Golfers who can no longer carry or pull a full bag want a remote-controlled electric golf trolley. It carries the bag ahead of its owner, steers from a hand-held remote, and folds by hand for the car. It also holds a scorecard, a drink, an umbrella and a phone.

It works on wet grass, banks and gravel paths. If the radio link, the supply or the control fails, it must stop and stay where it is. With a flat battery the owner must still be able to push it home. The drive wheels must come off without tools for cleaning and loading.

The maker is a contract builder of light tubular leisure goods. Its volume pays for simple moulds and dies, but not for a motor or gearbox of its own. Assembly is by hand at benches.

| Need | Target or limit |
|---|---|
| Yearly volume | 3,000 |
| Bag | 20 kg |
| Supply | 24 V class |
| Rated drive power | 180 W in all |
| Speed on the level, full bag | at least 6.5 km/h |
| Slope, full bag | climb 15° for short spells; stay parked on 15° |
| Running time | 4 h round with stops, 12 km of travel |
| Mass with battery | at most 15 kg |
| Width in use | at most 700 mm |
| Folded length | at most 1,050 mm |
| Handle height | 850 to 1,100 mm |
| User leaning on the handle | 200 N down |
| User pushing the handle | 150 N forward |
| Side knock at the foot of a drive wheel | 100 N inward |
| Weather | IP44 |

# The design

**What a full bag on a 15° bank asks for**

I allow 13.6 kg for the trolley, so the gross mass is 33.6 kg, or 330 N. I take rolling loss on grass as 7% of weight, 23 N. A 15° climb then needs 330 × sin 15° + 22 = 107 N of push. Parked there, the brakes must hold 85 N.

The user sets the other cases. Leaning and pushing load the mast and its joints, and a side knock bends a wheel shaft. If the trolley rears up, nearly all its weight lands on whatever stops it, so I take 300 N there.

**Two drives that also steer**

One motor with a differential would need a steering actuator and a pivoting front fork as well. Two motors, one per drive wheel, steer by their difference in speed. A front castor would turn easily but wander on a side slope. I fix the front wheel, so it scrubs in tight turns.

Each side gets a bought 24 V, 90 W gearmotor with planetary gearbox, brake and encoder. On 315 mm wheels, 40:1 gives 4,900/40 = 122 rpm, or 7.3 km/h. At 50:1 it would be 5.8 km/h, too slow. At 30:1 the rated push falls to 61 N.

At 40:1 and 80% efficiency, each wheel has 0.20 × 40 × 0.8 = 6.4 N m rated and 13.8 N m peak. Together they push 81 N rated and 175 N peak. The rated push covers about 10°; 15° draws on the peak.

**Hiding the drives in the axle**

Motors hung behind the axle would need their own housings and a belt or chain to each wheel. A 70 × 2.5 mm tube has a 65 mm bore and takes the 63 mm motors, so one piece is axle, housing and weather cover. From the middle outward, half the width is 37 mm for the controller, 163 mm of gearmotor, 80 mm to the wheel's centre and 32.5 mm of tyre. That makes 625 mm overall.

Wheel loads must stay out of the gearbox. A turned housing in each tube end carries two 6002 bearings, 19 mm apart. The side knock gives 100 N × 157.5 mm = 15.8 N m, or about 830 N per bearing. An O-ring, a lip seal and bonded washers under the screws keep water out. Two radial M4 screws hold each drive, and at peak torque each takes 13.8/(2 × 0.035) = 197 N.

**Wheels that come off, or roll free**

The brakes close without power, so a flat trolley would be locked. The wheel therefore has to leave its drive. A cross pin in the 12 mm shaft drives a slotted collar on the hub, and a sprung steel catch drops into a groove in the shaft. Press its tab and the wheel slides off. A second groove, 7 mm further out, holds the collar 1 mm clear of the pin for pushing.

**Carrying the bag without going over**

Two 19 × 2 mm rails, 124 mm apart, run forward on either side of the battery to a 168 mm front wheel. Turning on the spot at peak gives 49 N m, or 86 N sideways at the front wheel. At the rail sockets that is 38 N m: 46 MPa in two rails, but 92 MPa in a single one, close to welds that soften 6061. The rails' front ends bend up into horns, square to the leaning bag, for its foot. Two padded cradles hold its side.

A small wheel, 368 mm behind the axle, hangs 20 mm clear of the ground. Its arm gives 5.5° against a spring and then meets a solid stop, so the trolley pitches about 9° in all. A rigid arm would lift the drive wheels sooner at the sharp foot of a bank. At 300 N its 16 × 2 mm steel stem sees 67 N m where it leaves the arm, about 145 MPa, and the arm sees 92 N m at its stop bolt, about 130 MPa.

The owner's lean sets that distance. With the wheel at 204 mm, the crossbar would stand 215 mm behind it, and those 43 N m are more than the empty trolley's 133 N, centred near the axle, could hold. Fixed at 368 mm, though, the wheel would make the folded trolley about 1,100 mm long. So its stem slides out of the arm by hand, after nine turns of a knob. The knob's M5 thread runs in a tapped stud on the arm, and its end sits in a hole in the stem.

**A mast that folds but does not give**

Pushing with 150 N, 771 mm above the fold pivot, makes 116 N m. A single pin 30 mm from the pivot would carry 3.9 kN, and its wear would show as play at the grips. Instead, two sprung plungers form the pivot itself. Each has four teeth that key the mast's yoke to a lug on the axle collar, at about 53 MPa if all share the load. Pinching two buttons frees the mast. It locks again upright and folded.

Leaning back loads an adjustable M8 stop screw in the mast's foot, which also takes up play.

The mast is 40 × 20 × 2 mm flat oval 6061 tube. At the yoke's upper screw holes it sees 114 N m, about 125 MPa. Screws and rivets join it, so no weld softens it there.

The handle needs its own hinge to shorten the fold. The 200 N lean puts 64 N m on it. Flat friction discs of this size would need about 21 kN of clamping at a friction of 0.2. Face teeth hold by shape: two zinc discs with 24 teeth, in 15° steps, closed by an M8 bolt and a hand knob. The knob's brass insert bears straight on a steel washer.

**Power that fails to a standstill**

The pack is lithium-ion, 25.9 V and 10.4 Ah, or 269 Wh and 1.5 kg. Lead batteries at about 33 Wh/kg would weigh 8 kg and break the mass limit. Twelve kilometres on the level take 23 N × 12 km = 77 Wh at the ground, and about 215 Wh from the pack: 2.6 A for each motor at 8 km/h, and 8 W for the brakes. The rest is for hills.

The controller sits between the motors on an aluminium sled that takes its heat. Each sprung brake holds 0.35 × 40 = 14 N m at the wheel, against 6.7 N m on 15°. A lost link, a pulled plug or a press of the handle's power key closes them.

**Shapes that suit 3,000 a year**

The frame is sawn, bent and coped 6061 tube, TIG welded and powder coated. Welding pulls the axle tube out of round, so the seats for the bearing housings are bored afterwards. The collar is sliced from an extrusion that already has its lug, socket pad and stop.

Wheels are glass-filled nylon with rubber tyres cured on. Large and small wheels each run at 6,000 a year, and one large moulding fits both sides. The hinge halves are die-cast aluminium, cored from both faces. Covers and accessories are moulded with draft toward one parting.

Motors, pack, bearings, seals, power connector, phone clamp and fasteners are bought.

**Cables, assembly and service**

The battery lead plugs into the collar. A thin harness leaves the axle through a grommet, runs up inside the mast, loops past the hinge and ends at the handle's key panel.

The frame is welded, bored and coated first. Then come the ladder, small wheels, mast, handle and accessories. The right drive slides in next. All leads are plugged onto the board at the tube's left mouth, and the left drive carries the board in. For service, two screws release a drive. The left one comes out first and brings the controller with it, so that the right one's leads can be unplugged.

**Against the brief**

- Bag, 20 kg: to be load tested; the cradles are sized for 150 N and 60 N.
- Supply and power: met, 25.9 V and 2 × 90 W.
- Speed: met, 7.3 km/h at rated load.
- Climbing 15°: torque met, 175 N against 107 N, for short spells. Grip on wet grass is to be tested, and so is the way onto a bank with a sharp foot, which fails as drawn above about 9°.
- Parking on 15°: brake torque met, 14 against 6.7 N m a wheel; grip to be tested.
- Running time: about 215 Wh of 269 Wh on the level; whether the rest covers the hills is to be worked out, and tested on a hilly course.
- Mass: about 13.6 kg estimated against 15 kg; to be weighed.
- Width: met, 625 mm.
- Folded length: about 810 mm estimated, with the rear wheel pulled out; to be measured.
- Handle height: met, 975 mm to the crossbar's centre.
- Leaning and pushing: strength met by calculation in the mast, 125 MPa against 240 MPa yield. The lock's 53 MPa stands against about 115 MPa in lugs softened by their weld, but how many teeth share the load is to be checked; the joints are to be load tested. Stability under the 200 N lean is met by calculation without a bag, as long as the rear wheel is on. At the full 9° of pitch the crossbar is 538 mm behind the axle and that wheel 360 mm, so the lean's 200 × 0.178 = 36 N m meet 133 × 0.360 = 48 N m from the empty trolley, centred near the axle.
- Side knock: met in the shaft, about 220 MPa at its pin hole in 800 MPa steel; the wheel is to be tested.
- IP44: to be tested.
- Stopping on a lost link or supply, hand pushing and tool-free wheels: provided for; the fault cases are to be tested. A hung controller is stopped only by the power key or by pulling the plug, so a watchdog that closes the brakes must be added.
- Steering: whether 86 N slides the front wheel under a full bag is to be worked out and tested.
- Scorecard, drink, umbrella and phone: each has its holder on the handle.

Weak spots: the folded trolley stands more than 600 mm high, too much for many boots with the shelf in place; a lower fold must be worked out. The fixed front wheel costs current and turf in tight turns; whether the buyer takes that is still to be asked. Without its rear wheel the trolley can rear up, so that wheel must go back on before the trolley is used; an interlock or a warning on the arm must see to that. The wheel also reaches 33 mm behind the crossbar, where the feet of an owner who pushes may meet it, so it needs a guard. Above about 18°, an estimate still to be tested, the loaded trolley leans on its rear wheel. At the sharp foot of a bank steeper than about 9°, that wheel's arm meets its stop and the drive wheels lift, so the trolley may stick there. For 15° the arm needs about 12° of swing. The 200 N lean would then bring 52 N m against the empty trolley's 47 N m, so the wheel must also stand further back. The three-spoke rim may sag about 3 mm under load, still to be tested.

design.py (build123d, millimetres) builds the pieces and their assembly, and ends with product, the parts list, where each made piece names the folder of its shop programs. Its other words: bodies: what moves as one, the first standing still; joins: how the copies of a body hold; joints: a tree, each at 0 in the pose drawn; stops: copies that meet at the end of a range; couples: gears, screws, belts and cables; rolls: how it runs on the floor; springs: their two ends; cables: drawn only; order: each copy with the way it comes from, and how far; show: about six seconds of the product at work; along: threaded on before the wire is fixed; limbs: a latch, tab or flap that bends as part of its piece; carries: the load of its use; yearly: how many are made in a year; spec: the ratings, loads, sizes and flows of such a product; drives: what moves each axis; tools: tool points with their payload; unit: two parts of one bought reducer or screw. Part 1 of 4:

FILE: design.py
"""Remote-controlled folding golf trolley: two gearmotors in the axle tube, 24 V lithium battery.

x runs along the axle to the trolley's left, -y is forward, z is up.
"""
from collections import namedtuple
from math import asin, cos, degrees, radians, sin, tan

from build123d import *


# ---------------------------------------------------------------- sizes

DRAFT = 1
Tap = namedtuple("Tap", "d depth")
Bore = namedtuple("Bore", "at along d depth tap", defaults=[None])
Wheel = namedtuple("Wheel", "d width rim_d hub_d hub_width spoke_width spoke_thick sweep chevrons band ridge rib")

# Wheels
DRIVE_WHEEL = Wheel(d=315, width=65, rim_d=291, hub_d=46, hub_width=40, spoke_width=28, spoke_thick=(5.6, 3.9), sweep=15, chevrons=18, band=3, ridge=7.5, rib=8.5)
SMALL_WHEEL = Wheel(d=168, width=43, rim_d=148, hub_d=29, hub_width=27, spoke_width=22, spoke_thick=(5, 5), sweep=8, chevrons=16, band=3.7, ridge=0, rib=0)
SPOKES, RIM_STEP, TREAD_DEPTH, TREAD_GROOVE = 3, 1.1, 1.2, 3
RIM_WEB, RIM_BULB = 2.6, 4.4  # the web stands inward as the ridge, and outward as a rib with a bulb in the tyre
AXLE_Z = DRIVE_WHEEL.d / 2
TRACK = 560
LEFT_PHASE, RIGHT_PHASE, FRONT_PHASE, REAR_PHASE = 8, 65, 54, -11

# Axle tube and centre collar
AXLE_D, AXLE_WALL, AXLE_LENGTH = 70, 2.5, 444
AXLE_SEAT, AXLE_SEAT_DEPTH, AXLE_LEAD_IN = 65.5, 24, (0.7, 1.2)  # bored H8 after welding; lead-in across and along
COLLAR_D, COLLAR_BORE, COLLAR_WIDTH = 78, AXLE_D + 0.4, 48
PIVOT_R, PIVOT_ANGLE, LUG_R, LUG_THICK = 56, 34, 16.5, 8
PAD_R, PAD_ANGLE, PAD_WIDTH = 44, 36, 30
SOCKET_D, SOCKET_FLANGE, SOCKET_PITCH = 17, 26, 20
GASKET_THICK, GASKET_SQUEEZED, SEAL_WASHER, SEAL_LIP = 1, 0.8, (7.2, 6, 1), (6, 4, 1.4)
BRACKET_SEAT = (-13, 20)  # longer rearward, against the anti-tip wheel's leverage
HARNESS_D, HARNESS_HOLE, HARNESS_X, HARNESS_ANGLE = 4, 7, 38, 46
AERIAL_D, AERIAL_HOLE, AERIAL_ANGLE = 1.1, 4, 28

# Drive unit, along z from the inner face of the bearing housing
DRIVE_X = 200
MOTOR_D, MOTOR_LENGTH, GEARBOX_D, GEARBOX_LENGTH, GEAR_RATIO = 63, 110, 60, 38, 40
MOTOR_RATED, MOTOR_PEAK, MOTOR_RPM, GEAR_EFFICIENCY = 0.2, 0.43, 4900, 0.8  # N m at 6 A and 11.5 A; speed at 6 A and 25.9 V
BRAKE_D, BRAKE_LENGTH, BRAKE_PCD = 40, 15, 28
GEARBOX_PCD, PILOT_LENGTH = 50, 2
HOUSING_D, HOUSING_LENGTH, NOSE_D, FLANGE_D, FLANGE_THICK = AXLE_SEAT - 0.08, 42, 41, 69, 1.5
HOUSING_IN = AXLE_LENGTH / 2 - DRIVE_X
BEARING_6002, BEARING_608 = (15, 20.4, 32, 9), (8, 12.5, 22, 7)  # bore, inner ring, outside, width
BEARING_Z = (7, 26)
BEARING_STOP = BEARING_Z[1] + BEARING_6002[3]
CIRCLIP_D, CIRCLIP_THICK, CIRCLIP_GROOVE = 33.7, 1.2, 1.3  # DIN 472, 32
SEAL_D, SEAL_WIDTH, SEAL_STOP, LIP_BORE = 26, 4, 40, 17
O_RING_Z, O_RING_GROOVE, O_RING_ROOT, O_RING_BORE, O_RING_CORD = 11.5, 3.4, 61.6, 61, 2.5
HOUSING_SCREW_Z, HOUSING_SCREW_ANGLE, HOUSING_SINK = 5.5, 45, 18
SHAFT_D, SHAFT_SHOULDER, SHAFT_START, SHAFT_END, SHAFT_FLAT = 12, 19, -12, 93, 4.5
SHAFT_PLAY, SHAFT_STEP, CENTRE_DEPTH = 0.05, 43, 2
DRIVE_PIN_D, DRIVE_PIN_LENGTH, DRIVE_PIN_Z = 4, 32, 47

# Wheel catch
HUB_Z = TRACK / 2 - DRIVE_X - DRIVE_WHEEL.hub_width / 2
HUB_COLLAR_D, HUB_COLLAR_LENGTH, HUB_COLLAR_WALL = 42, HUB_Z - SHAFT_STEP, 2.2
HUB_SCREW_GRID, HUB_SCREW_PILOT = (23.2, 16.8), 2.45
DOG, DOG_X, DOG_PLAY, DOG_WALL = (8, 9.6, 7), 14.4, 0.05, 2.2  # two dogs of the collar drive the hub: radial, across, high
CATCH_THICK, CATCH_WIDTH, CATCH_HOLE, CATCH_TRAVEL, CATCH_PLAY = 2, 17, 13, 1.8, 0.2
FREE_WHEEL = 7  # a second groove holds the wheel this far out, clear of the drive pin, for pushing
CATCH_BACK, CATCH_FRONT, CATCH_TAB, CATCH_TAB_WIDTH = 10.5, 14, 29, 9
CATCH_GROOVE_D = CATCH_HOLE - 2 * CATCH_TRAVEL
CATCH_SPRING = (4.5, 0.5, HUB_COLLAR_D / 2 - HUB_COLLAR_WALL - CATCH_BACK)  # outside, wire, fitted length
CAP_D, CAP_HEIGHT = 40, 10

# Controller, on a sled that the left drive carries in and out
SLED_THICK, SLED_BEND_R, SLED_WIDTH, SLED_GAP, SLED_LEDGE, SLED_EAR, SLED_BRIDGE = 3, 3, 54, 39, -12, 6, 7.5
SLED_BACK = DRIVE_X - GEARBOX_LENGTH - MOTOR_LENGTH - BRAKE_LENGTH
MAIN_BOARD, MAIN_BOARD_GRID, MAIN_BOARD_X, BOARD_PAD = (56, 56, 1.6), (48, 46.5), 2, 0.3
BATTERY_TERMINAL, BATTERY_PITCH, MOTOR_TERMINAL, MOTOR_PITCH = (-22.5, 0), 7.2, (0, 6), 5  # XT60, XT30
SENSOR_TERMINAL, HANDLE_TERMINAL, AERIAL_TERMINAL = (23.5, 12.7), (-23.5, 14), (24.5, 0)

# Ladder frame
RAIL_TILT, RAIL_X, RAIL_D, RAIL_WALL, RAIL_START = 3, 62, 19, 2, 45
HORN_SPLAY = 8
RAIL_RUN = [396, (44, 40), 97]
RAIL_SOCKET_D, RAIL_SOCKET_WALL, RAIL_SOCKET_START, RAIL_SOCKET_END = 23, 1.8, 30, 130
RAIL_SEAT, RAIL_LEAD_IN = 19.6, 0.6  # both sockets are drilled out in one jig after welding
RAIL_SCREW_Y = (77, 116)
HOOP_D, HOOP_Y, BOW_Y = 8, (224, 332), 176
HOOP_LEG, HOOP_R = 27, 22
HOOP_RUN = [HOOP_LEG, (90, HOOP_R), 2 * (RAIL_X - HOOP_R), (90, HOOP_R), HOOP_LEG]
BOW_ANGLE, BOW_LEG = 65, 8
BOW_RUN = [BOW_LEG, (2 * BOW_ANGLE, (RAIL_X - (BOW_LEG + RAIL_D / 2) * cos(radians(BOW_ANGLE))) / sin(radians(BOW_ANGLE))), BOW_LEG]
STUD_Y, STUD_D, STUD_LENGTH = 280, 9, 8
CROSS_ROD_Y, CROSS_ROD_D = 388, 10
CROSS_TUBE_Y, COPE_DEPTH = 430, 5
CROSS_TUBE_WALL = 4  # bears the cradle's posts
BALL_D = 27
FORK_GAP, FORK_THICK, FORK_LENGTH, FORK_R = 53, 6, 147, (17, 11)
FORK_RECESS, FORK_RECESS_DEPTH = (54, 122, 10), 1.2  # from, to, width
BRACE_AT, BRACE = 40, (16, 10)
SPACER = (12, 8.2, 13)  # outside, bore, length
WHEEL_BOLT_HOLE = 8.3

# Bag cradles
CRADLE_D, CRADLE_SCREW_X, SLEEVE_D, SLEEVE_BORE, SLEEVE_SPAN = 10, 7, 17, 9.7, (7, 97)
CRADLE_RUN = [48, (38, 70), 36, (38, 70), 48]
LOWER_CRADLE_TILT, UPPER_CRADLE_TILT = 48, -86
POST_D, POST_X, POST_HEIGHT, POST_COPE = 10, 8, 31, 1.5
POST_SPIGOT, POST_HOLE, POST_SPOT = (8, 15), 8.2, (11, 1.6)  # spigot through the cross tube, and the spot faces on both sides of it

# Anti-tip unit
BRACKET_THICK, BRACKET_BEND_R, BRACKET_GAP, BRACKET_DEPTH = 3, 3, 21, (22, 32)  # deep at the front and at the rear
BRACKET_FRONT, BRACKET_WEB, BRACKET_EAR_START, BRACKET_END = -30, (-10, 42), 46, 66
TIP_ARM, TIP_ARM_SPAN, TIP_STEM, TIP_STEM_SPAN = (20, 1.8), (-33, 150), (16, 2), (70, 274)  # from the arm's pivot
TIP_DROP, TIP_BOLT_Y, TIP_KNOB_Y, TIP_WHEEL_Y = BRACKET_THICK + TIP_ARM[0] / 2, 66, 128, 372
TIP_KNOB_HOLE, TIP_KNOB_STUD, TIP_KNOB_TURNS = 5.3, 16, 9 * 360  # a hand knob holds the stem, which slides out for the car
BRACKET_TILT = 11  # the web rises rearward over the level arm
TIP_SWING, TIP_PIVOT_Y, TIP_SPRING_Y = 5.5, -14, 34  # the arm gives about its front bolt, against a spring, until its rear bolt meets the slots' upper ends
TIP_SPRING = (12, 1.4, TIP_ARM[0] / 2 - TIP_ARM[1] + TIP_ARM[0] / 2 / cos(radians(BRACKET_TILT)) + (TIP_SPRING_Y - 6) * tan(radians(BRACKET_TILT)))
TIP_STRIP, TIP_FORK_R = (5, 22), 10
TIP_LEG = TIP_WHEEL_Y + 11 - TIP_STEM_SPAN[1] - TIP_STRIP[0] / 2 - TIP_FORK_R
TIP_FORK_RUN = [TIP_LEG, (90, TIP_FORK_R), FORK_GAP + TIP_STRIP[0] - 2 * TIP_FORK_R, (90, TIP_FORK_R), TIP_LEG]

# Mast
OVAL_THICK, OVAL_WALL, OVAL_R, MAST_WIDTH, HANDLE_WIDTH = 20, 2, 9.8, 40, 36
MAST_LEAN, MAST_BACK, MAST_TAIL = 13.5, 31, 52
MAST_RUN = [210, (-20, 600), 100]
WRAP_SPAN, WRAP_THICK = (92, 440), 2
MAST_CABLE_AT = (85, 447)
PLUG_DEPTH = 8
FILLER_WIDTH, FILLER_PLAY, FILLER_LENGTH = 28, 0.3, 70
YOKE_WIDTH, YOKE_HEIGHT, YOKE_FRONT, YOKE_PLATE, YOKE_PLAY, YOKE_CHAMFER, YOKE_SCREW_Z = 70, 48, 10, 4, 0.3, 3.5, 19
YOKE_GROOVE_R, YOKE_GROOVE_DEPTH, YOKE_GROOVE_X = 4, 1.2, 6.5  # two round grooves leave three ribs on the middle knuckle
STOP_AT, STOP_GAP = 16, 0.8  # a set screw in the mast's tail is the upright stop; it is set until the lock has no play

# Mast lock: a plunger in each side of the yoke's middle knuckle is the pivot, and its four teeth enter a lug; the plungers go in greased
MAST_FOLD = 87
LOCK_D, LOCK_PLAY, LOCK_TEETH, LOCK_TOOTH, LOCK_TIP_D, LOCK_ROOT_R = 14, 0.05, 4, 5, 24.6, 3
LOCK_LEAD_IN, LOCK_MARGIN, LOCK_POCKET = 1.2, 0.4, (9, 11)
LOCK_RELIEF = 360 / LOCK_TEETH - MAST_FOLD + 1  # the lugs' keyways are this many degrees wider on the idle flank, so that it locks folded too
LOCK_OUT = COLLAR_WIDTH / 2 + YOKE_PLAY
LOCK_TRAVEL = YOKE_PLAY + LUG_THICK + LOCK_MARGIN
LOCK_IN = LOCK_TRAVEL + 0.2
BUSH_D, BUSH_END, BUSH_WEB = 26, 38, 1.5
LOCK_END = LOCK_OUT + BUSH_WEB + LOCK_TRAVEL
BUTTON_D, BUTTON_LENGTH = 18, 10
LOCK_SPRING = (8.4, 0.9, 2 * (LOCK_IN + LOCK_POCKET[1]))

# Handle hinge
HINGE_D, HINGE_DEPTH, HINGE_WALL, HINGE_GAP, HINGE_NECK = 48, 21, 3, 0.4, 27
HINGE_BOSS_D, HINGE_BOSS_Z, HINGE_BOLT_HOLE, HINGE_HEAD_DEPTH = 19, 11, 8.4, 5.5
SPIGOT_THICK, SPIGOT_FLANGE, SPIGOT_RIB = 15.7, 4.5, 8
SPIGOT_WEB, SPIGOT_WEB_Z = 3, 8  # a web joins the flanges, in line with the neck of the cup
MAST_RIVETS, ARM_SCREW_AT, HANDLE_RIVETS = (65, 79), 49, (58, 72)
TEETH, DISC_D, DISC_BORE, TOOTH_R, TOOTH_TIP, DISC_Z = 24, 41, 18, 16.5, 0.65, (1, 4)
HINGE_RIBS, HINGE_RIB, HINGE_KEY_R = 6, 3, 17.5
HINGE_SPRING = (14, 1.4, 2 * (HINGE_BOSS_Z + HINGE_GAP))
HINGE_LIFT = 2
HANDLE_SET = 2.5 * 360 / TEETH
KNOB_D, KNOB_LENGTH, KNOB_WALL, KNOB_FLUTES = 39, 33, 3, 10
KNOB_INSERT, THUMB_INSERT, INSERT_GRIP = (10, 8, 12), (8.4, 6, 8), 0.4  # over the knurl, thread, length
ARM_SECTION, ARM_FOOT = (32, 16, 5), 10
ARM_RUN = [ARM_FOOT + 6, (-40, 32), 82]
ARM_CRADLE_AT = 9

# Handle
HANDLE_RUN = [81, (15, 300), 46, (19, 300), 114]
HANDLE_CABLE_AT, PANEL_FROM_END, ACCESSORY_AT = 70, 42, 182
BAR_D, BAR_WALL, BAR_LENGTH = 22, 2, 266
GRIP_START, GRIP_VENT = 33, 2.5
GRIP_FLUTE, GRIP_FLUTE_Z = (8, 72, 1.4, 0.6), (-7.5, -2.5, 2.5, 7.5)  # from, to, wide, deep
GRIP_ROWS = [(0, 13.5, 13.5, 0), (21, 14.5, 14, 0.5), (42, 16, 14, 2), (63, 18.5, 13.5, 4.5), (84, 20.5, 14.5, 6), (104, 18.5, 15.5, 3.5)]  # along, half width, half height, set back
END_CAP_LENGTH = 19
PANEL, PANEL_WALL, PANEL_SCREW_Y, PANEL_KEYS, PANEL_LAMP_Y = (24, 54, 8), 1.5, 20, (-10, 1), 11
PANEL_BOARD, PANEL_WASHER, PANEL_PLUG_Y, PANEL_PLUG_HOLE = (19, 48, 1), 0.5, 8, 11
KEY_D, KEY_PLAY, KEY_MAT, PLUNGER_Z = 7, 0.25, 0.8, 2.8  # the switches are 2.5 high
MAT_SQUEEZE, PANEL_GASKET = 0.15, (16, 17, 0.75)

# Accessories, from the middle of their clamp: y along the handle, z square to it
CLAMP_WIDTH, CLAMP_WALL, CLAMP_GAP, CLAMP_SCREW_X, CLAMP_NUT_DEPTH = 28, 2.5, 0.4, 23, 5.5
CLAMP_SPAN, CLAMP_HEIGHT, MOUNT_SPAN, MOUNT_DEPTH = (-29, 36), 26, (-70, 30), 14
UMBRELLA_PIVOT_Z, EYE_D, EYE_WIDTH = 15, 28, 20
UMBRELLA_TEETH, UMBRELLA_LIFT = (18, 6.3, 10), 1.8  # count, inner and outer radius
UMBRELLA_TILT = -1.5 * 360 / UMBRELLA_TEETH[0]
UMBRELLA_SPAN, UMBRELLA_R, UMBRELLA_WALL, UMBRELLA_NOSE, THUMB_Z, THUMB_BOSS = (30, 180), 21.5, 2.4, 6, 130, 35
KNOB_STUD, THUMB_STUD = 30, 40
TRAY, TRAY_WALL, TRAY_R, TRAY_X, TRAY_START = (106, 140, 13), 2, 10, -85, -10
TRAY_SCREW_X = (-45, -61)
BALL_RING_D, BALL_RING_DEPTH, BALL_RING_X, BALL_RING_Y = 46, 18, 29, -36  # golf ball, 42.7
TEE_HOLES_X, TEE_HOLE_Y, TEE_HOLE_D = (18, 31, 44), -6, 5.5
LID_WALL, LID_PLAY, LID_SKIRT, LID_HINGE_Y, LID_LUG, LID_KNUCKLE = 2, 0.6, 4.5, (36, 106), 4.4, 6
LID_PIN = (-TRAY[0] / 2 - 6.5, TRAY[2] - 4)  # x, z
LID_TAB, LID_BARB, LID_BARB_PLAY = (1.5, 18), (1.6, 7.8, 3), 0.3
DRINK_R, DRINK_DROP, DRINK_STRAP, DRINK_TILT = 43, 62, (4, 14), -22
DRINK_RING, NET_LENGTH, NET_BASE = (2.5, 14), 108, (58, 20, 6)
PHONE_X = 25

# Battery
POUCH, POUCH_WALL, POUCH_Y, STRAP, STRAP_AT = (102, 196, 76), 3, 283, (26, 100, 4), (-24, 45)
CELL_D, CELL_LENGTH, CELL_PITCH, CELL_GRID = 18.4, 65, 19.5, (4, 7)  # 18650 cells
FUSE_HOLDER = (36, 14, 30)

# Remote
REMOTE, REMOTE_WAIST, REMOTE_TAPER, REMOTE_WALL, REMOTE_FRONT, REMOTE_BACK = (54, 100), 2.5, 1.2, 2.2, 6.4, 18.4
REMOTE_KEYS = [(-13, 34, 7), (0, 34, 7), (13, 34, 7), (0, 24, 7.4, -90), (-13, 11, 7.4, 0), (0, 11, 10), (13, 11, 7.4, 180), (0, -2, 7.4, 90)]  # x, y, size; the arrows point inward
REMOTE_LAMPS, REMOTE_LAMP_D = [(x, -12) for x in (-9, -3, 3, 9)], 2
REMOTE_SCREWS = [(0, 42.5), (0, -41)]
REMOTE_LIP, REMOTE_FACE = (1.05, 1.5, 0.1), (4.5, 0.5)  # lap of the seam: thick, high, play; sunk face: border, depth
REMOTE_BOARD = (42, 93, 1.6)
HOLDER_AT, HOLDER_HOLES, HOLDER_HOLE_D = (-6.35, 23.4), [(4, -8.6), (8.7, -38.6)], 3.5  # holder for two AAA cells
REMOTE_EYE, REMOTE_X, REMOTE_DROP = 54, -122, 125


# ---------------------------------------------------------------- helpers

LOW = (Align.CENTER, Align.CENTER, Align.MIN)
HIGH = (Align.CENTER, Align.CENTER, Align.MAX)
CUT = Mode.SUBTRACT
BOTH = (1, -1)


def polar(r, angle):
    return r * cos(radians(angle)), r * sin(radians(angle))


def facing(origin, z_dir, x_dir=None):
    return Location(Plane(origin=origin, x_dir=x_dir, z_dir=z_dir))


def point(frame, x=0, y=0, z=0):
    return [round(v, 3) + 0 for v in (frame * Pos(x, y, z)).position]


def way(frame, x=0, y=0, z=0):
    return [round(v, 5) + 0 for v in ((frame * Pos(x, y, z)).position - frame.position).normalized()]


def step_length(step):
    return radians(abs(step[0])) * step[1] if isinstance(step, tuple) else step


def run_length(run):
    return sum(map(step_length, run))


def station(run, s):
    """The frame at distance s along a run of straights and (angle, radius) bends that starts up z and bends toward y."""
    frame = Location()
    for step in run:
        part = min(s, step_length(step))
        if isinstance(step, tuple):
            side = step[1] if step[0] > 0 else -step[1]
            frame *= Pos(0, side) * Rot(-degrees(part / side), 0, 0) * Pos(0, -side)
        else:
            frame *= Pos(0, 0, part)
        s -= part
    return frame * Pos(0, 0, s)


def run_end(run, back=0):
    return station(run, run_length(run) - back)


def middle(run):
    """Puts the middle of a run on the origin."""
    return station(run, run_length(run) / 2).inverse()


def centre_line(run, start=0, end=None, frame=Location()):
    edges, s = [], 0
    for step in run:
        a, b = max(s, start), min(s + step_length(step), end or run_length(run))
        s += step_length(step)
        if b > a:
            p, m, q = ((frame * station(run, v)).position for v in (a, (a + b) / 2, b))
            edges.append(Edge.make_three_point_arc(p, m, q) if isinstance(step, tuple) else Edge.make_line(p, q))
    return Wire(edges)


def ring(outside, bore=0, plane=Plane.XY):
    with BuildSketch(plane) as sketch:
        Circle(outside / 2)
        if bore:
            Circle(bore / 2, mode=CUT)
    return sketch.sketch


def rounded(width, height, radius, wall=0, plane=Plane.XY):
    with BuildSketch(plane) as sketch:
        RectangleRounded(width, height, radius)
        if wall:
            RectangleRounded(width - 2 * wall, height - 2 * wall, max(radius - wall, 0.2), mode=CUT)
    return sketch.sketch


def outline(points, plane=Plane.XZ):
    with BuildSketch(plane) as sketch:
        with BuildLine():
            Polyline(*points, close=True)
        make_face()
    return sketch.sketch


def post(d, z0, z1, draft=DRAFT, at=(0, 0)):
    """A drafted boss or core pin, d across at z0 and narrowing toward z1."""
    height = abs(z1 - z0)
    return Solid.make_cone(d / 2, d / 2 - height * tan(radians(draft)), height, Plane((*at, z0), (1, 0, 0), (0, 0, z1 - z0)))


def slab(width, length, z0, z1, draft=DRAFT, at=(0, 0), radius=0):
    """A drafted rib or pocket, of that size at z0 and narrowing toward z1."""
    with BuildPart() as block:
        for z, lean in ((z0, 0), (z1, abs(z1 - z0) * tan(radians(draft)))):
            with BuildSketch(Plane.XY.offset(z)), Locations(at):
                if radius:
                    RectangleRounded(width - 2 * lean, length - 2 * lean, radius - lean)
                else:
                    Rectangle(width - 2 * lean, length - 2 * lean)
        loft(ruled=True)
    return block.part


def drilled(bores):
    """What the drills and taps take away; threads are plain, at the major diameter."""
    cutters = []
    for bore in bores:
        r, tip = bore.d / 2, bore.d * 0.3
        mouth = [(bore.tap.d / 2, -1), (bore.tap.d / 2, bore.tap.depth), (r, bore.tap.depth)] if bore.tap else [(r, -1)]
        with BuildPart() as cutter:
            revolve(outline([(0, -1), *mouth, (r, bore.depth), (0, bore.depth + tip)]))
        cutters.append(facing(bore.at, bore.along) * cutter.part.solid())
    return cutters


def across(frame, d, depth, x=0, side=(0, 1, 0), tap=None):
    """A bore through the middle of a tube or bar at that frame, entering from the given side."""
    start = Vector(side) * depth / 2 + Vector(x, 0, 0)
    return Bore(point(frame, *start), way(frame, *-Vector(side)), d, depth + (3.5 if tap else 1), tap and Tap(tap, depth + 2))


def radial(x, angle, r, d, depth, tap=None):
    """A bore toward the x axis, that many degrees forward from the top."""
    out = Vector(0, -sin(radians(angle)), cos(radians(angle)))
    return Bore(tuple(Vector(x, 0, 0) + out * r), tuple(-out), d, depth, tap)


# ---------------------------------------------------------------- where the links stand

AXLE = Pos(0, 0, AXLE_Z)
COLLAR = AXLE * Rot(-PIVOT_ANGLE, 0, 0)
PAD = AXLE * Rot(PAD_ANGLE, 0, 0) * Pos(0, 0, PAD_R)
INLET = PAD * Pos(0, 0, GASKET_SQUEEZED)
DRIVES = [facing((side * DRIVE_X, 0, AXLE_Z), (side, 0, 0), (0, 0, -1)) for side in BOTH]
HUBS = [DRIVES[0] * Rot(0, 0, LEFT_PHASE), DRIVES[1] * Rot(0, 0, RIGHT_PHASE)]
WHEELS = [hub * Pos(0, 0, TRACK / 2 - DRIVE_X) * Rot(flip, 0, 0) for hub, flip in zip(HUBS, (0, 180))]
LADDER = AXLE * Rot(90 + RAIL_TILT, 0, 0)  # z forward along the rails, y up
RAILS = [LADDER * Pos(side * RAIL_X, 0, RAIL_START) * Rot(0, 0, -side * HORN_SPLAY) for side in BOTH]
CROSS = LADDER * Pos(0, 0, CROSS_TUBE_Y)
FORK_DROP = degrees(asin((CROSS.position.Z - SMALL_WHEEL.d / 2) / FORK_LENGTH))
FORK = facing(CROSS.position, (1, 0, 0), (0, *polar(1, 180 + FORK_DROP)))
FRONT_AXLE = facing(point(FORK, FORK_LENGTH), (1, 0, 0), (0, 0, -1))
LOWER_SEAT = CROSS * Pos(0, RAIL_D / 2 + POST_HEIGHT + CRADLE_D / 2)
LOWER_CRADLE = LOWER_SEAT * Rot(LOWER_CRADLE_TILT, 0, 0) * Rot(0, 90, 0)
BRACKET = AXLE * Rot(BRACKET_TILT, 0, 0) * Pos(0, 0, -COLLAR_D / 2)
TIP = BRACKET * Pos(0, TIP_PIVOT_Y, -TIP_DROP) * Rot(-90 - BRACKET_TILT, 0, 0)  # z rearward along the arm, y down
REAR_AXLE = facing(point(TIP, z=TIP_WHEEL_Y), (1, 0, 0), (0, 0, -1))
YOKE = COLLAR * Pos(0, 0, PIVOT_R) * Rot(PIVOT_ANGLE - MAST_LEAN, 0, 0)
LOCK = YOKE * Rot(0, 90, 0)
MAST = YOKE * Pos(0, MAST_BACK, -MAST_TAIL)
HINGE = MAST * run_end(MAST_RUN, -HINGE_NECK)
MAST_HALF = HINGE * facing((-HINGE_GAP, 0, 0), (-1, 0, 0), (0, 0, -1))
HANDLE_HALF = HINGE * Rot(-HANDLE_SET, 0, 0) * facing((HINGE_GAP, 0, 0), (1, 0, 0), (0, 0, 1))
ARM = HINGE * Pos(0, -(OVAL_THICK + ARM_SECTION[1]) / 2, -ARM_SCREW_AT - ARM_FOOT)
UPPER_SEAT = ARM * run_end(ARM_RUN, ARM_CRADLE_AT) * Pos(0, -(ARM_SECTION[1] + CRADLE_D) / 2) * Rot(180, 0, 0)
UPPER_CRADLE = UPPER_SEAT * Rot(UPPER_CRADLE_TILT, 0, 0) * Rot(0, 90, 0)
HANDLE = HINGE * Rot(-HANDLE_SET, 0, 0) * Pos(0, 0, HINGE_NECK)
BAR = HANDLE * run_end(HANDLE_RUN) * Rot(90, 0, 0)  # y along the handle, z up from it
CONSOLE = BAR * Pos(0, -PANEL_FROM_END, OVAL_THICK / 2)
CLAMP = HANDLE * station(HANDLE_RUN, ACCESSORY_AT) * Rot(90, 0, 0)
UMBRELLA = CLAMP * Pos(CLAMP_SPAN[1] + 2 * DISC_Z[0] + EYE_WIDTH / 2, 0, UMBRELLA_PIVOT_Z) * Rot(UMBRELLA_TILT, 0, 0)
SCORECARD = CLAMP * Pos(TRAY_X, TRAY_START, -CLAMP_GAP)
DRINK_YOKE = CLAMP * Pos(sum(TRAY_SCREW_X) / 2, 0, -MOUNT_DEPTH)
DRINK = DRINK_YOKE * Pos(0, 0, -DRINK_DROP) * Rot(DRINK_TILT, 0, 0)
BATTERY = LADDER * Pos(0, -RAIL_D / 2 - HOOP_LEG - HOOP_R + HOOP_D / 2, POUCH_Y) * Rot(-90, 0, 0)
HANDSET = Pos(*point(BAR, REMOTE_X)) * Pos(0, 0, -REMOTE_DROP) * Rot(90, 180, 0)


# ---------------------------------------------------------------- axle

AXLE_BORES = [
    radial(0, PAD_ANGLE, AXLE_D / 2, SOCKET_D + 1, 8),
    radial(HARNESS_X, HARNESS_ANGLE, AXLE_D / 2, HARNESS_HOLE, 6),
    radial(HARNESS_X, AERIAL_ANGLE, AXLE_D / 2, AERIAL_HOLE, 5),
    *[radial(side * (DRIVE_X + HOUSING_SCREW_Z), 180 + turn * HOUSING_SCREW_ANGLE, AXLE_D / 2, 4.2, 5) for side in BOTH for turn in BOTH],
]


def make_axle_tube():
    bore, half = AXLE_D / 2 - AXLE_WALL, AXLE_LENGTH / 2
    seat, step = AXLE_SEAT / 2, half - AXLE_SEAT_DEPTH
    end = [(step, bore), (step, seat), (half - AXLE_LEAD_IN[1], seat), (half, seat + AXLE_LEAD_IN[0]), (half, AXLE_D / 2)]
    with BuildPart() as tube:
        revolve(outline([*end, *[(-x, r) for x, r in end[::-1]]]), Axis.X)
        add(drilled(AXLE_BORES), mode=CUT)
    return tube.part


IN_COLLAR = COLLAR.inverse()
SOCKET_SCREWS = [(i * SOCKET_PITCH / 2, j * SOCKET_PITCH / 2) for i in BOTH for j in BOTH]
COLLAR_BORES = [
    Bore(point(IN_COLLAR * PAD), way(IN_COLLAR * PAD, z=-1), SOCKET_D + 0.5, 14),
    *[Bore(point(IN_COLLAR * PAD, x, y), way(IN_COLLAR * PAD, z=-1), 2.5, 9, Tap(3, 7)) for x, y in SOCKET_SCREWS],
]


def keyways(relief=0):
    """The broached cross for the plunger's teeth, eased at the bore for their root fillets"""
    half, tip = (LOCK_TOOTH + LOCK_PLAY) / 2, LOCK_TIP_D / 2 + 0.2
    flank = [(LOCK_D / 2 - 2, half + 1.5), (LOCK_D / 2 - 1, half + 1.5), (LOCK_D / 2 + 1.4, half), (tip, half)]
    way_ = [*[Vector(x, -y).rotate(Axis.Z, -relief) for x, y in flank], *map(Vector, flank[::-1])]
    return [tuple(corner.rotate(Axis.Z, k * 360 / LOCK_TEETH))[:2] for k in range(LOCK_TEETH) for corner in way_]


def collar_section():
    """Ring, mast lug, socket pad, stop for the mast's foot and seat for the anti-tip bracket."""
    def corners(frame, points):
        return [tuple(point(IN_COLLAR * frame, 0, y, z)[1:]) for y, z in points]

    face = -OVAL_THICK / 2 - STOP_GAP
    with BuildSketch(Plane.YZ) as section:
        Circle(COLLAR_D / 2)
        with Locations((0, PIVOT_R)):
            Circle(LUG_R)
        with Locations((0, PIVOT_R / 2)):
            Rectangle(2 * LUG_R, PIVOT_R)
        Polygon(*corners(PAD, [(-PAD_WIDTH / 2, -20), (PAD_WIDTH / 2, -20), (PAD_WIDTH / 2, 0), (-PAD_WIDTH / 2, 0)]), align=None)
        Polygon(*corners(MAST, [(face - 10, -2), (face, -2), (face, STOP_AT + 5), (face - 10, STOP_AT + 9)]), align=None)
        Polygon(*corners(BRACKET, [(BRACKET_SEAT[0], 0), (BRACKET_SEAT[1], 0), (BRACKET_SEAT[1], 8), (BRACKET_SEAT[0], 8)]), align=None)
        Circle(COLLAR_BORE / 2, mode=CUT)
    return section.sketch


def make_centre_collar():
    with BuildPart() as collar:
        extrude(collar_section(), COLLAR_WIDTH / 2, both=True)
        with Locations((0, 0, COLLAR_D / 2)):
            Box(COLLAR_WIDTH - 2 * LUG_THICK, COLLAR_D, PIVOT_R, align=LOW, mode=CUT)
        for hole in (ring(LOCK_D + LOCK_PLAY, 0, Plane(IN_COLLAR * LOCK)), outline(keyways(LOCK_RELIEF), Plane(IN_COLLAR * LOCK))):
            extrude(hole, COLLAR_WIDTH, both=True, mode=CUT)
        add(drilled(COLLAR_BORES), mode=CUT)
    return collar.part


RAIL_SEAT_BORE = Bore((0, 0, RAIL_SOCKET_END), (0, 0, -1), RAIL_SEAT, RAIL_SOCKET_END - RAIL_START + 2)
RAIL_SOCKET_BORES = [across(Pos(0, 0, y), 5.5, RAIL_SOCKET_D) for y in RAIL_SCREW_Y]


def make_rail_socket():
    with BuildPart() as socket:
        extrude(ring(RAIL_SOCKET_D, RAIL_SOCKET_D - 2 * RAIL_SOCKET_WALL, Plane.XY.offset(RAIL_SOCKET_START)), RAIL_SOCKET_END - RAIL_SOCKET_START)
        Cylinder(AXLE_D / 2, 2 * RAIL_SOCKET_D, rotation=(0, 90, 0), mode=CUT)
        add(drilled([RAIL_SEAT_BORE, *RAIL_SOCKET_BORES]), mode=CUT)
        add(post(RAIL_SEAT + 2 * RAIL_LEAD_IN, RAIL_SOCKET_END, RAIL_SOCKET_END - 2, 45), mode=CUT)
    return socket.part


def make_battery_socket():
    with BuildPart() as socket:
        extrude(rounded(SOCKET_FLANGE, SOCKET_FLANGE, 3), 2.5)
        Cylinder(SOCKET_D / 2, 10, align=LOW)
        Cylinder(SOCKET_D / 2, 15, align=HIGH)
        with Locations(*SOCKET_SCREWS):
            Cylinder(1.6, 10, mode=CUT)
        with GridLocations(6, 0, 2, 1):
            Cylinder(1.5, 19, align=HIGH)
    return socket.part


def make_battery_plug():
    with BuildPart() as plug:
        revolve(outline([(0, 10), (SOCKET_D / 2, 10), (SOCKET_D / 2, 5), (10.5, 5), (10.5, 18), (8.5, 19), (8.5, 30), (7, 31), (5, 40), (0, 40)]))
        with Locations((0, 0, 6)), PolarLocations(11, 12):
            Cylinder(1, 11, align=LOW, mode=CUT)
    return plug.part


def make_dust_cap():
    with BuildPart() as cap:
        Cylinder(10.5, 8, align=LOW)
        chamfer(cap.edges().sort_by(Axis.Z)[0], 1)
        with Locations((0, 0, 2)):
            Cylinder(SOCKET_D / 2, 8, align=LOW, mode=CUT)
    return cap.part


def make_socket_gasket():
    with BuildPart() as gasket:
        extrude(rounded(SOCKET_FLANGE, SOCKET_FLANGE, 3), GASKET_THICK)
        Cylinder(SOCKET_D / 2, 10, mode=CUT)
        with Locations(*SOCKET_SCREWS):
            Cylinder(1.5, 10, mode=CUT)
    return gasket.part


def make_grommet(cable_d, hole_d):
    """Slit along one side, so that it goes onto a lead that has its plugs."""
    r, bore = hole_d / 2, cable_d / 2
    with BuildPart() as grommet:
        revolve(outline([(bore, -4.8), (r - 0.4, -4.8), (r + 0.7, -3.3), (r, -3.3), (r, 0), (r + 1.5, 0), (r + 1, 1.5), (bore, 2)]))
    return grommet.part


# ---------------------------------------------------------------- drive units

MOTOR_Z, MOTOR_LEADS = -GEARBOX_LENGTH - MOTOR_LENGTH, (26, 4)
BRAKE_Z, SENSOR_LEAD = MOTOR_Z - BRAKE_LENGTH, 12
BRAKE_SCREWS = [(0, side * BRAKE_PCD / 2) for side in BOTH]
GEARBOX_SCREWS = [polar(GEARBOX_PCD / 2, angle) for angle in range(0, 360, 90)]


def make_motor_stator():
    with BuildPart() as motor:
        with Locations((0, 0, MOTOR_Z)):
            Cylinder(MOTOR_D / 2, MOTOR_LENGTH, align=LOW)
        chamfer(motor.edges().filter_by(GeomType.CIRCLE), 1)
        back, front = MOTOR_Z, -GEARBOX_LENGTH
        # bearing bores, brush room, magnets
        revolve(outline([(0, back), (4.05, back), (4.05, back + 10), (29, back + 10), (29, back + 36), (22.5, back + 36),
                         (22.5, front - 22), (29, front - 22), (29, front - 9), (4.05, front - 9), (4.05, front), (0, front)]), mode=CUT)
        with Locations((0, 0, back + 14)), PolarLocations(20, 2):
            Box(19, 7, 10, align=LOW)  # brushes
        with Locations((-MOTOR_LEADS[0], 0, back)), GridLocations(0, 2 * MOTOR_LEADS[1], 1, 2):
            Box(4, 4, 1, align=HIGH)  # terminals
    return motor.part


def make_motor_rotor():
    with BuildPart() as rotor:
        back, front = MOTOR_Z, -GEARBOX_LENGTH
        # shaft, commutator, winding heads, laminations, first sun
        revolve(outline([(0, BRAKE_Z + 2.5), (4, BRAKE_Z + 2.5), (4, back + 10.2), (10.3, back + 10.2), (10.3, back + 26), (19, back + 29), (19, back + 37),
                         (22, back + 37), (22, front - 23), (19, front - 23), (19, front - 14), (7, front - 12), (7, front - 9.2), (4, front - 9.2),
                         (4, front + 11), (0, front + 11)]))
        with Locations((0, 0, back + 37)), PolarLocations(22, 12):
            Box(3, 2, MOTOR_LENGTH - 60, align=LOW, mode=CUT)
    return rotor.part


def make_motor_brake():
    """Springs close it and its coil opens it."""
    with BuildPart() as brake:
        with Locations((0, 0, BRAKE_Z)):
            Cylinder(BRAKE_D / 2, BRAKE_LENGTH, align=LOW)
        chamfer(brake.edges().sort_by(Axis.Z)[0], 1)
        with Locations((0, 0, BRAKE_Z + 2)):
            Cylinder(4.5, BRAKE_LENGTH, align=LOW, mode=CUT)
        with Locations((0, 0, BRAKE_Z)), Locations(*BRAKE_SCREWS):
            Cylinder(1.5, 7, align=LOW, mode=CUT)
    return brake.part


def make_gearbox_case():
    with BuildPart() as case:
        Cylinder(GEARBOX_D / 2, GEARBOX_LENGTH, align=HIGH)
        Cylinder(BEARING_6002[2] / 2 - 0.05, PILOT_LENGTH, align=LOW)
        revolve(outline([(0, -GEARBOX_LENGTH), (21.5, -GEARBOX_LENGTH), (21.5, -6), (10.05, -6), (10.05, PILOT_LENGTH), (0, PILOT_LENGTH)]), mode=CUT)
        with Locations(*GEARBOX_SCREWS):
            Cylinder(2, 10, align=HIGH, mode=CUT)
    return case.part


def make_gearbox_carrier():
    """Both carriers and their planets, drawn as one and without teeth"""
    with BuildPart() as carrier:
        Cylinder(10, 7, align=HIGH)
        for z, planet_d in ((-6.2, 14), (-23, 16.5)):
            with Locations((0, 0, z)):
                Cylinder(19.5, 3.5 if planet_d > 15 else 7, align=HIGH)
                with PolarLocations(21.2 - planet_d / 2, 3):
                    Cylinder(planet_d / 2, 14.5, align=HIGH)
        with Locations((0, 0, -13)):
            Cylinder(6.5, 11, align=HIGH)
        with BuildSketch():
            Circle(SHAFT_D / 2)
            with Locations((0, SHAFT_FLAT + 5.03)):
                Rectangle(SHAFT_D, 10, mode=CUT)
        extrude(amount=SHAFT_START - 0.5, mode=CUT)
    return carrier.part


HOUSING_SEAT = BEARING_6002[2] + 0.01  # H7: the outer rings stand still, and float between shoulder and circlip


def housing_outside():
    r, flange = HOUSING_D / 2, HOUSING_IN + FLANGE_THICK
    return [(r - 1, 0), (r, 1.7), (r, HOUSING_IN), (FLANGE_D / 2, HOUSING_IN), (FLANGE_D / 2, flange - 0.5), (FLANGE_D / 2 - 0.5, flange),
            (NOSE_D / 2, flange), (NOSE_D / 2, HOUSING_LENGTH - 1), (NOSE_D / 2 - 1, HOUSING_LENGTH)]


def housing_inside():
    seat = HOUSING_SEAT / 2
    return [(seat + 0.6, 0), (seat, 1), (seat, BEARING_STOP), (SEAL_D / 2 + 0.5, BEARING_STOP), (SEAL_D / 2, BEARING_STOP + 0.8),
            (SEAL_D / 2, SEAL_STOP), (LIP_BORE / 2, SEAL_STOP), (LIP_BORE / 2, HOUSING_LENGTH)]


HOUSING_BORES = [
    *[Bore((x, y, HOUSING_IN + FLANGE_THICK), (0, 0, -1), 4.5, HOUSING_IN + 3) for x, y in GEARBOX_SCREWS],
    *[Bore((*polar(HOUSING_D / 2, turn * HOUSING_SCREW_ANGLE), HOUSING_SCREW_Z), (*polar(-1, turn * HOUSING_SCREW_ANGLE), 0), 3.3, 11, Tap(4, 8)) for turn in BOTH],
]
HOUSING_COUNTERBORE = 7.6


def make_bearing_housing():
    with BuildPart() as housing:
        revolve(outline(housing_outside() + housing_inside()[::-1]))
        extrude(ring(CIRCLIP_D, 0, Plane.XY.offset(BEARING_Z[0])), -CIRCLIP_GROOVE, mode=CUT)
        extrude(ring(FLANGE_D, O_RING_ROOT, Plane.XY.offset(O_RING_Z)), O_RING_GROOVE, mode=CUT)
        add(drilled(HOUSING_BORES), mode=CUT)
        with Locations((0, 0, HOUSING_SINK)), Locations(*GEARBOX_SCREWS):
            Cylinder(HOUSING_COUNTERBORE / 2, 10, align=LOW, mode=CUT)
    return housing.part


SHAFT_SEAT = BEARING_6002[0] + 0.005  # k5
SHAFT_GROOVES = [(z - CATCH_THICK - 2 * CATCH_PLAY, z) for z in (HUB_Z, HUB_Z + FREE_WHEEL)]
SHAFT_BORES = [Bore((SHAFT_D / 2, 0, DRIVE_PIN_Z), (-1, 0, 0), DRIVE_PIN_D - 0.02, SHAFT_D + 1)]


def shaft_profile():
    end, seat, shoulder = (SHAFT_D - SHAFT_PLAY) / 2, SHAFT_SEAT / 2, SHAFT_SHOULDER / 2
    inner = BEARING_Z[0] + BEARING_6002[3]
    return [(end - 0.6, SHAFT_START), (end, SHAFT_START + 0.6), (end, 4), (seat - 0.5, 4), (seat, 5), (seat, inner), (shoulder, inner),
            (shoulder, BEARING_Z[1]), (seat, BEARING_Z[1]), (seat, SHAFT_STEP - 1), (seat - 0.5, SHAFT_STEP), (end, SHAFT_STEP),
            (end, SHAFT_END - 3), (end - 1.7, SHAFT_END)]


def make_output_shaft():
    with BuildPart() as shaft:
        revolve(outline([(0, SHAFT_START), *shaft_profile(), (CENTRE_DEPTH * tan(radians(30)), SHAFT_END), (0, SHAFT_END - CENTRE_DEPTH)]))
        for start, end in SHAFT_GROOVES:
            extrude(ring(SHAFT_SHOULDER, CATCH_GROOVE_D, Plane.XY.offset(start)), end - start, mode=CUT)
        with Locations((0, SHAFT_FLAT + 5, 1)):
            Box(SHAFT_D, 10, 20, align=HIGH, mode=CUT)
        add(drilled(SHAFT_BORES), mode=CUT)
    return shaft.part


def make_circlip():
    with BuildPart() as clip:
        extrude(ring(CIRCLIP_D, 28), CIRCLIP_THICK)
        with Locations((15, 0)):
            Box(10, 5, 5, mode=CUT)
    return clip.part


def make_shaft_seal():
    """Its lip points outward, against rain and grit."""
    with BuildPart() as seal:
        lip, r = SHAFT_SEAT / 2 - 0.3, SEAL_D / 2
        revolve(outline([(r, SEAL_WIDTH), (r, 0), (lip + 1, 0), (lip, 2.5), (lip, 3.2), (lip + 1.5, 3.2), (lip + 2, 1), (r - 1.2, 1), (r - 1.2, SEAL_WIDTH)]))
    return seal.part


def make_o_ring():
    with BuildPart() as seal:
        Torus((O_RING_BORE + O_RING_CORD) / 2, O_RING_CORD / 2)
    return seal.part


MAIN_BOARD_HOLES = [(i * MAIN_BOARD_GRID[0] / 2, j * MAIN_BOARD_GRID[1] / 2) for i in BOTH for j in BOTH]
SLED_BORES = [Bore((MAIN_BOARD_X + x, y, SLED_LEDGE), (0, 0, -1), 2.5, SLED_THICK + 3, Tap(3, SLED_THICK + 1.5)) for x, y in MAIN_BOARD_HOLES]
SLED_TANGENT = SLED_BACK - SLED_THICK - SLED_BEND_R


def sled_arms():
    """The two arms under the board's edges, up to the bend."""
    start = MAIN_BOARD_X - MAIN_BOARD[0] / 2
    with BuildSketch() as arms:
        with Locations((start, 0)):
            Rectangle(SLED_TANGENT - start, SLED_WIDTH, align=(Align.MIN, Align.CENTER))
            RectangleRounded(2 * (SLED_TANGENT - start - SLED_BRIDGE), SLED_GAP, 3, mode=CUT)
    return arms.sketch


def sled_ear():
    """The upright that is screwed to the brake: x up from the end of the bend."""
    foot = SLED_LEDGE + SLED_BEND_R
    with BuildSketch() as ear:
        Rectangle(SLED_EAR - foot, SLED_WIDTH, align=(Align.MIN, Align.CENTER))
        fillet(ear.vertices().group_by(Axis.X)[-1], 5)
        with Locations((-foot, 0)), Locations(*BRAKE_SCREWS):
            Circle(1.7, mode=CUT)
    return ear.sketch


def make_board_sled():
    foot = SLED_LEDGE + SLED_BEND_R
    with BuildPart() as sled:
        extrude(Plane.XY.offset(SLED_LEDGE) * sled_arms(), SLED_THICK, dir=(0, 0, -1))
        with BuildSketch(Plane.XZ), Locations((SLED_TANGENT, foot)):
            Circle(SLED_BEND_R + SLED_THICK)
            Circle(SLED_BEND_R, mode=CUT)
            Rectangle(10, 10, align=(Align.MIN, Align.MAX), mode=Mode.INTERSECT)
        extrude(amount=SLED_WIDTH / 2, both=True)
        extrude(Plane((SLED_BACK, 0, foot), (0, 0, 1), (-1, 0, 0)) * sled_ear(), SLED_THICK, dir=(-1, 0, 0))
        add(drilled(SLED_BORES), mode=CUT)
    return sled.part


def board(size, holes, hole_d):
    with BuildPart() as pcb:
        extrude(rounded(size[0], size[1], 2), size[2])
        with Locations(*holes):
            Cylinder(hole_d / 2, 10, mode=CUT)
    return pcb.part


def make_board_pad():
    """Carries the bridges' heat to the sled, and keeps the supply's vias off it."""
    with BuildPart() as pad:
        with Locations((0, SLED_GAP / 2)):
            Box(MAIN_BOARD[0], (MAIN_BOARD[1] - SLED_GAP) / 2, BOARD_PAD, align=(Align.CENTER, Align.MIN, Align.MIN))
        with Locations(*MAIN_BOARD_HOLES):
            Cylinder(1.6, 10, mode=CUT)
    return pad.part


def make_main_board():
    return board(MAIN_BOARD, MAIN_BOARD_HOLES, 3.2)


# ---------------------------------------------------------------- wheels

def rim_outside(wheel):
    r, half = wheel.rim_d / 2, wheel.width / 2
    edge = r - half * tan(radians(DRAFT))
    if not wheel.rib:
        return [(edge, -half), (r, 0), (edge, half)]
    flank = [(edge, half), (r, RIM_WEB / 2), (r + 1.5, RIM_WEB / 2), (r + 3.5, RIM_BULB / 2), (r + wheel.rib, RIM_BULB / 2)]
    return [*[(a, -z) for a, z in flank], (r + wheel.rib + 0.05, 0), *flank[::-1]]


def wheel_body(wheel, hub_wall):
    """Rim with its inner band and web, three curved spokes and the hub's shell; alike from both faces."""
    r, (edge, half) = wheel.rim_d / 2, rim_outside(wheel)[-1]
    band, wall = wheel.spoke_width / 2 + 1, wheel.band - RIM_STEP
    inside = [(edge - wall + 0.6, half), (edge - wall, half - 2), (edge - wall - 0.25, band + 1.5), (r - wheel.band + 0.25, band)]
    floor = r - wheel.band - wheel.ridge
    if wheel.ridge:
        inside += [(r - wheel.band, RIM_WEB / 2 + 0.4), (r - wheel.band - 0.4, RIM_WEB / 2), (floor + 0.8, RIM_WEB / 2 - 0.1), (floor + 0.05, RIM_WEB / 2 - 0.9)]
    root, tip = Vector(polar(wheel.hub_d / 2 - hub_wall * 0.8, -40)), Vector(r + 1, 0)
    crown = (root + tip) / 2 + (tip - root).normalized().rotate(Axis.Z, -90) * wheel.sweep
    with BuildPart() as body:
        with BuildLine():
            arc = ThreePointArc(root, crown, tip)
        for along, thick in zip((0, 1), wheel.spoke_thick):  # at the hub and at the rim
            with BuildSketch(Plane(arc @ along, (0, 0, 1), arc % along)):
                w, t = wheel.spoke_width / 2, thick / 2
                Polygon((-w, -t + 0.4), (0, -t), (w, -t + 0.4), (w, t - 0.4), (0, t), (-w, t - 0.4), align=None)
                fillet([v for v in vertices() if abs(v.X) > 1], 1.5)
        spoke = sweep(path=arc, multisection=True, mode=Mode.PRIVATE) & Solid.make_cylinder(r - 2, wheel.width, Plane.XY.offset(-half))
        with PolarLocations(0, SPOKES):
            add(spoke)
        revolve(outline([*rim_outside(wheel), *inside, (floor, 0), *[(a, -z) for a, z in inside[::-1]]]))
        add([post(wheel.hub_d, 0, side * wheel.hub_width / 2) for side in BOTH])
    return body.part


HUB_SCREWS = [(i * HUB_SCREW_GRID[0] / 2, j * HUB_SCREW_GRID[1] / 2) for i in BOTH for j in BOTH]
HUB_BORE = SHAFT_D + 0.05
HUB_BORES = [Bore((0, 0, DRIVE_WHEEL.hub_width / 2), (0, 0, -1), HUB_BORE, DRIVE_WHEEL.hub_width + 2)]


def drive_wheel_moulding():
    half = DRIVE_WHEEL.hub_width / 2
    with BuildPart() as wheel:
        add(wheel_body(DRIVE_WHEEL, 3))
        for side in BOTH:  # cored from both faces round the bore, the screw bosses and the cheeks that the collar's dogs drive
            pocket = post(DRIVE_WHEEL.hub_d - 6.5, side * half, side * 1.2)
            pocket -= [post(HUB_BORE + 5.4, 0, side * (half + 1)), *[post(6.8, 0, side * (half + 1), at=at) for at in HUB_SCREWS],
                       *[slab(DRIVE_WHEEL.hub_d, 3, 0, side * (half + 1), 0.6, (0, j * (DOG[1] / 2 + DOG_PLAY + 1.35))) for j in BOTH]]
            add(pocket, mode=CUT)
        add([post(HUB_BORE - 0.5, side * half, 0) for side in BOTH], mode=CUT)
        add([post(HUB_SCREW_PILOT, side * half, 0, 0.55, at) for at in HUB_SCREWS for side in BOTH], mode=CUT)
    return wheel.part


def make_drive_wheel():
    with BuildPart() as wheel:
        add(drive_wheel_moulding())
        add(drilled(HUB_BORES), mode=CUT)
    return wheel.part


SMALL_SEAT = BEARING_608[2] - 0.08


def small_seat(d):
    half, width = SMALL_WHEEL.hub_width / 2, BEARING_608[3]
    return [(d / 2 + 0.4, half), (d / 2, half - 0.6), (d / 2, half - width), (9.8, half - width)]  # 608 bearing

def make_small_wheel(seat_d=SMALL_SEAT):
    half, seat = SMALL_WHEEL.hub_width / 2, small_seat(seat_d)
    with BuildPart() as wheel:
        add(wheel_body(SMALL_WHEEL, 3))
        revolve(outline([(0, half), *seat, (9.6, 0), *[(r, -z) for r, z in seat[::-1]], (0, -half)]), mode=CUT)
    return wheel.part


def tread(wheel, sunk=0):
    """The tyre's section out from the rim: crowned, with round shoulders."""
    r, half = wheel.d / 2 - sunk, wheel.width / 2
    crown = wheel.width / 16
    with BuildSketch(Plane.XZ) as section:
        with BuildLine():
            ThreePointArc((r - crown, -half), (r, 0), (r - crown, half))
            Polyline((r - crown, -half), *rim_outside(wheel), (r - crown, half))
        make_face()
        fillet([v for v in section.vertices() if abs(v.X - r + crown) < 0.01 and abs(v.Y) > half / 2], wheel.width / 12)
    return section.sketch


def tyre(wheel):
    r, span = wheel.d / 2, wheel.width / 2 - 5
    with BuildPart() as groove:
        with BuildSketch(Plane.YZ.offset(r - 8)):
            with BuildLine():
                for shift in (0, -2 * TREAD_GROOVE):
                    for side in BOTH:
                        SagittaArc((0.9 * span + shift, 0), (-0.9 * span + shift, side * span), -side * span / 12)
                for side in BOTH:
                    Line((-0.9 * span, side * span), (-0.9 * span - 2 * TREAD_GROOVE, side * span))
            make_face()
        extrude(amount=10, dir=(1, 0, 0))
        revolve(tread(wheel, TREAD_DEPTH), mode=CUT)
    with BuildPart() as band:
        revolve(tread(wheel))
        with PolarLocations(0, wheel.chevrons, 180 / wheel.chevrons):
            add(groove.part.solids().sort_by(Axis.X)[-1], mode=CUT)
    return band.part


def make_drive_tyre():
    return tyre(DRIVE_WHEEL)


def make_small_tyre():
    return tyre(SMALL_WHEEL)


CATCH_Z = HUB_COLLAR_LENGTH - CATCH_THICK - 2 * CATCH_PLAY
HUB_COLLAR_FLOOR = CATCH_Z - 2


def catch_way():
    """Room for the catch and its spring"""
    back = CATCH_BACK + CATCH_TRAVEL
    with BuildPart() as room:
        with BuildSketch(Plane.XY.offset(CATCH_Z)):
            with Locations((0, (CATCH_FRONT + CATCH_PLAY - back) / 2)):
                Rectangle(CATCH_WIDTH + 2 * CATCH_PLAY, CATCH_FRONT + CATCH_PLAY + back)
            with Locations((0, HUB_COLLAR_D / 2)):
                Rectangle(CATCH_TAB_WIDTH + 2 * CATCH_PLAY, HUB_COLLAR_D / 2)
        extrude(amount=5)
        add(slab(CATCH_SPRING[0] + 0.6, CATCH_SPRING[2] + 1, HUB_COLLAR_LENGTH, HUB_COLLAR_FLOOR, at=(0, -CATCH_BACK - CATCH_SPRING[2] / 2 + 0.5)))
    return room.part


def make_hub_collar():
    """Takes the shaft's cross pin in its slot, drives the hub by two dogs, and guides the catch against it."""
    top, inside = HUB_COLLAR_LENGTH, HUB_COLLAR_D - 2 * HUB_COLLAR_WALL
    with BuildPart() as collar:
        add(post(HUB_COLLAR_D, top, 0))
        pocket = post(inside - 0.4, 0, HUB_COLLAR_FLOOR) - [post(HUB_BORE + 5, top, -1), slab(50, DRIVE_PIN_D + 5.4, top, -1)]
        add(pocket, mode=CUT)
        add(post(HUB_BORE + 0.45, 0, top, 0.7), mode=CUT)
        add(slab(DRIVE_PIN_LENGTH + 3, DRIVE_PIN_D + 0.3, 0, HUB_COLLAR_FLOOR, 0.5), mode=CUT)
        add(catch_way(), mode=CUT)
        for side in BOTH:
            add(slab(*DOG[:2], top, top + DOG[2], 0.6, (side * DOG_X, 0), 1))
            add(slab(DOG[0] - 2 * DOG_WALL, DOG[1] - 2 * DOG_WALL, top + DOG[2], top, 1, (side * DOG_X, 0), 1), mode=CUT)
        with Locations(*HUB_SCREWS):
            Cylinder(1.6, 2 * top, mode=CUT)
    return collar.part


def catch_outline():
    with BuildSketch() as blank:
        with Locations((0, (CATCH_FRONT - CATCH_BACK) / 2)):
            Rectangle(CATCH_WIDTH, CATCH_FRONT + CATCH_BACK)
        with Locations((0, CATCH_TAB / 2)):
            Rectangle(CATCH_TAB_WIDTH, CATCH_TAB)
        with Locations((0, -CATCH_BACK)):
            Rectangle(2.5, 7)  # spring guide
        fillet(blank.vertices().group_by(Axis.Y)[-1], 3)
        with Locations((0, CATCH_TRAVEL)):
            Circle(CATCH_HOLE / 2, mode=CUT)
    return blank.sketch


def make_wheel_catch():
    with BuildPart() as catch:
        extrude(catch_outline(), CATCH_THICK)
    return catch.part


def make_hub_cap():
    r, peg, roof = CAP_D / 2, HUB_BORE / 2 + 0.02, CAP_HEIGHT - 2
    with BuildPart() as cap:
        revolve(outline([(r, 0), (r - 0.08, 3), (9, CAP_HEIGHT), (0, CAP_HEIGHT), (0, roof), (peg - 1.9, roof), (peg - 1.6, -6), (peg - 0.3, -6), (peg, -3),
                         (peg, 0), (peg + 0.3, 0), (peg + 0.5, roof), (8.4, roof), (r - 2.1, 1.9), (r - 2, 0)]))
        add([post(1.3, 0, -5, 1, polar(peg - 0.47, angle)) for angle in range(30, 360, 60)])  # crush ribs, 0.4 over the bore
    return cap.part


def tube(outside, bore, length):
    with BuildPart() as piece:
        extrude(ring(outside, bore), length)
    return piece.part


def make_wheel_spacer():
    return tube(*SPACER)


# ---------------------------------------------------------------- ladder frame

def rail_bores(side):
    def level(y):
        return Rot(0, 0, side * HORN_SPLAY) * Pos(0, 0, y - RAIL_START)
    return [*[across(level(y), 5.5, RAIL_D) for y in RAIL_SCREW_Y], across(level(CROSS_ROD_Y), 5.5, RAIL_D, side=(1, 0, 0))]


def make_left_rail():
    with BuildPart() as rail:
        sweep(ring(RAIL_D, RAIL_D - 2 * RAIL_WALL), centre_line(RAIL_RUN))
        chamfer([face.outer_wire().edge() for face in rail.faces().filter_by(GeomType.PLANE)], RAIL_LEAD_IN)
        add(drilled(rail_bores(1)), mode=CUT)
    return rail.part


def make_right_rail():
    with BuildPart() as rail:
        add(make_left_rail())
        mirror(about=Plane.YZ, mode=Mode.REPLACE)
    return rail.part


def bent_rod(d, run):
    with BuildPart() as rod:
        sweep(ring(d, 0, Plane(middle(run))), centre_line(run, frame=middle(run)))
    return rod.part


def make_battery_hoop():
    return bent_rod(HOOP_D, HOOP_RUN)


def make_battery_bow():
    return bent_rod(HOOP_D, BOW_RUN)


STUD_BORES = [Bore((0, 0, STUD_LENGTH), (0, 0, -1), 4.2, STUD_LENGTH + 3.5, Tap(5, STUD_LENGTH + 2))]


def make_cord_stud():
    with BuildPart() as stud:
        Cylinder(STUD_D / 2, STUD_LENGTH, align=LOW)
        add(drilled(STUD_BORES), mode=CUT)
    return stud.part


CROSS_ROD_LENGTH = 2 * RAIL_X - RAIL_D
CROSS_ROD_BORES = [Bore((0, 0, side * CROSS_ROD_LENGTH / 2), (0, 0, -side), 4.2, 17, Tap(5, 14)) for side in BOTH]


def make_cross_rod():
    with BuildPart() as rod:
        Cylinder(CROSS_ROD_D / 2, CROSS_ROD_LENGTH)
        add(drilled(CROSS_ROD_BORES), mode=CUT)
    return rod.part


CROSS_TUBE_LENGTH = CROSS_ROD_LENGTH + 2 * COPE_DEPTH
CROSS_TUBE_BORES = [across(Location(), POST_HOLE, RAIL_D, side * POST_X) for side in BOTH]
POST_SEAT = RAIL_D / 2 - POST_SPOT[1]
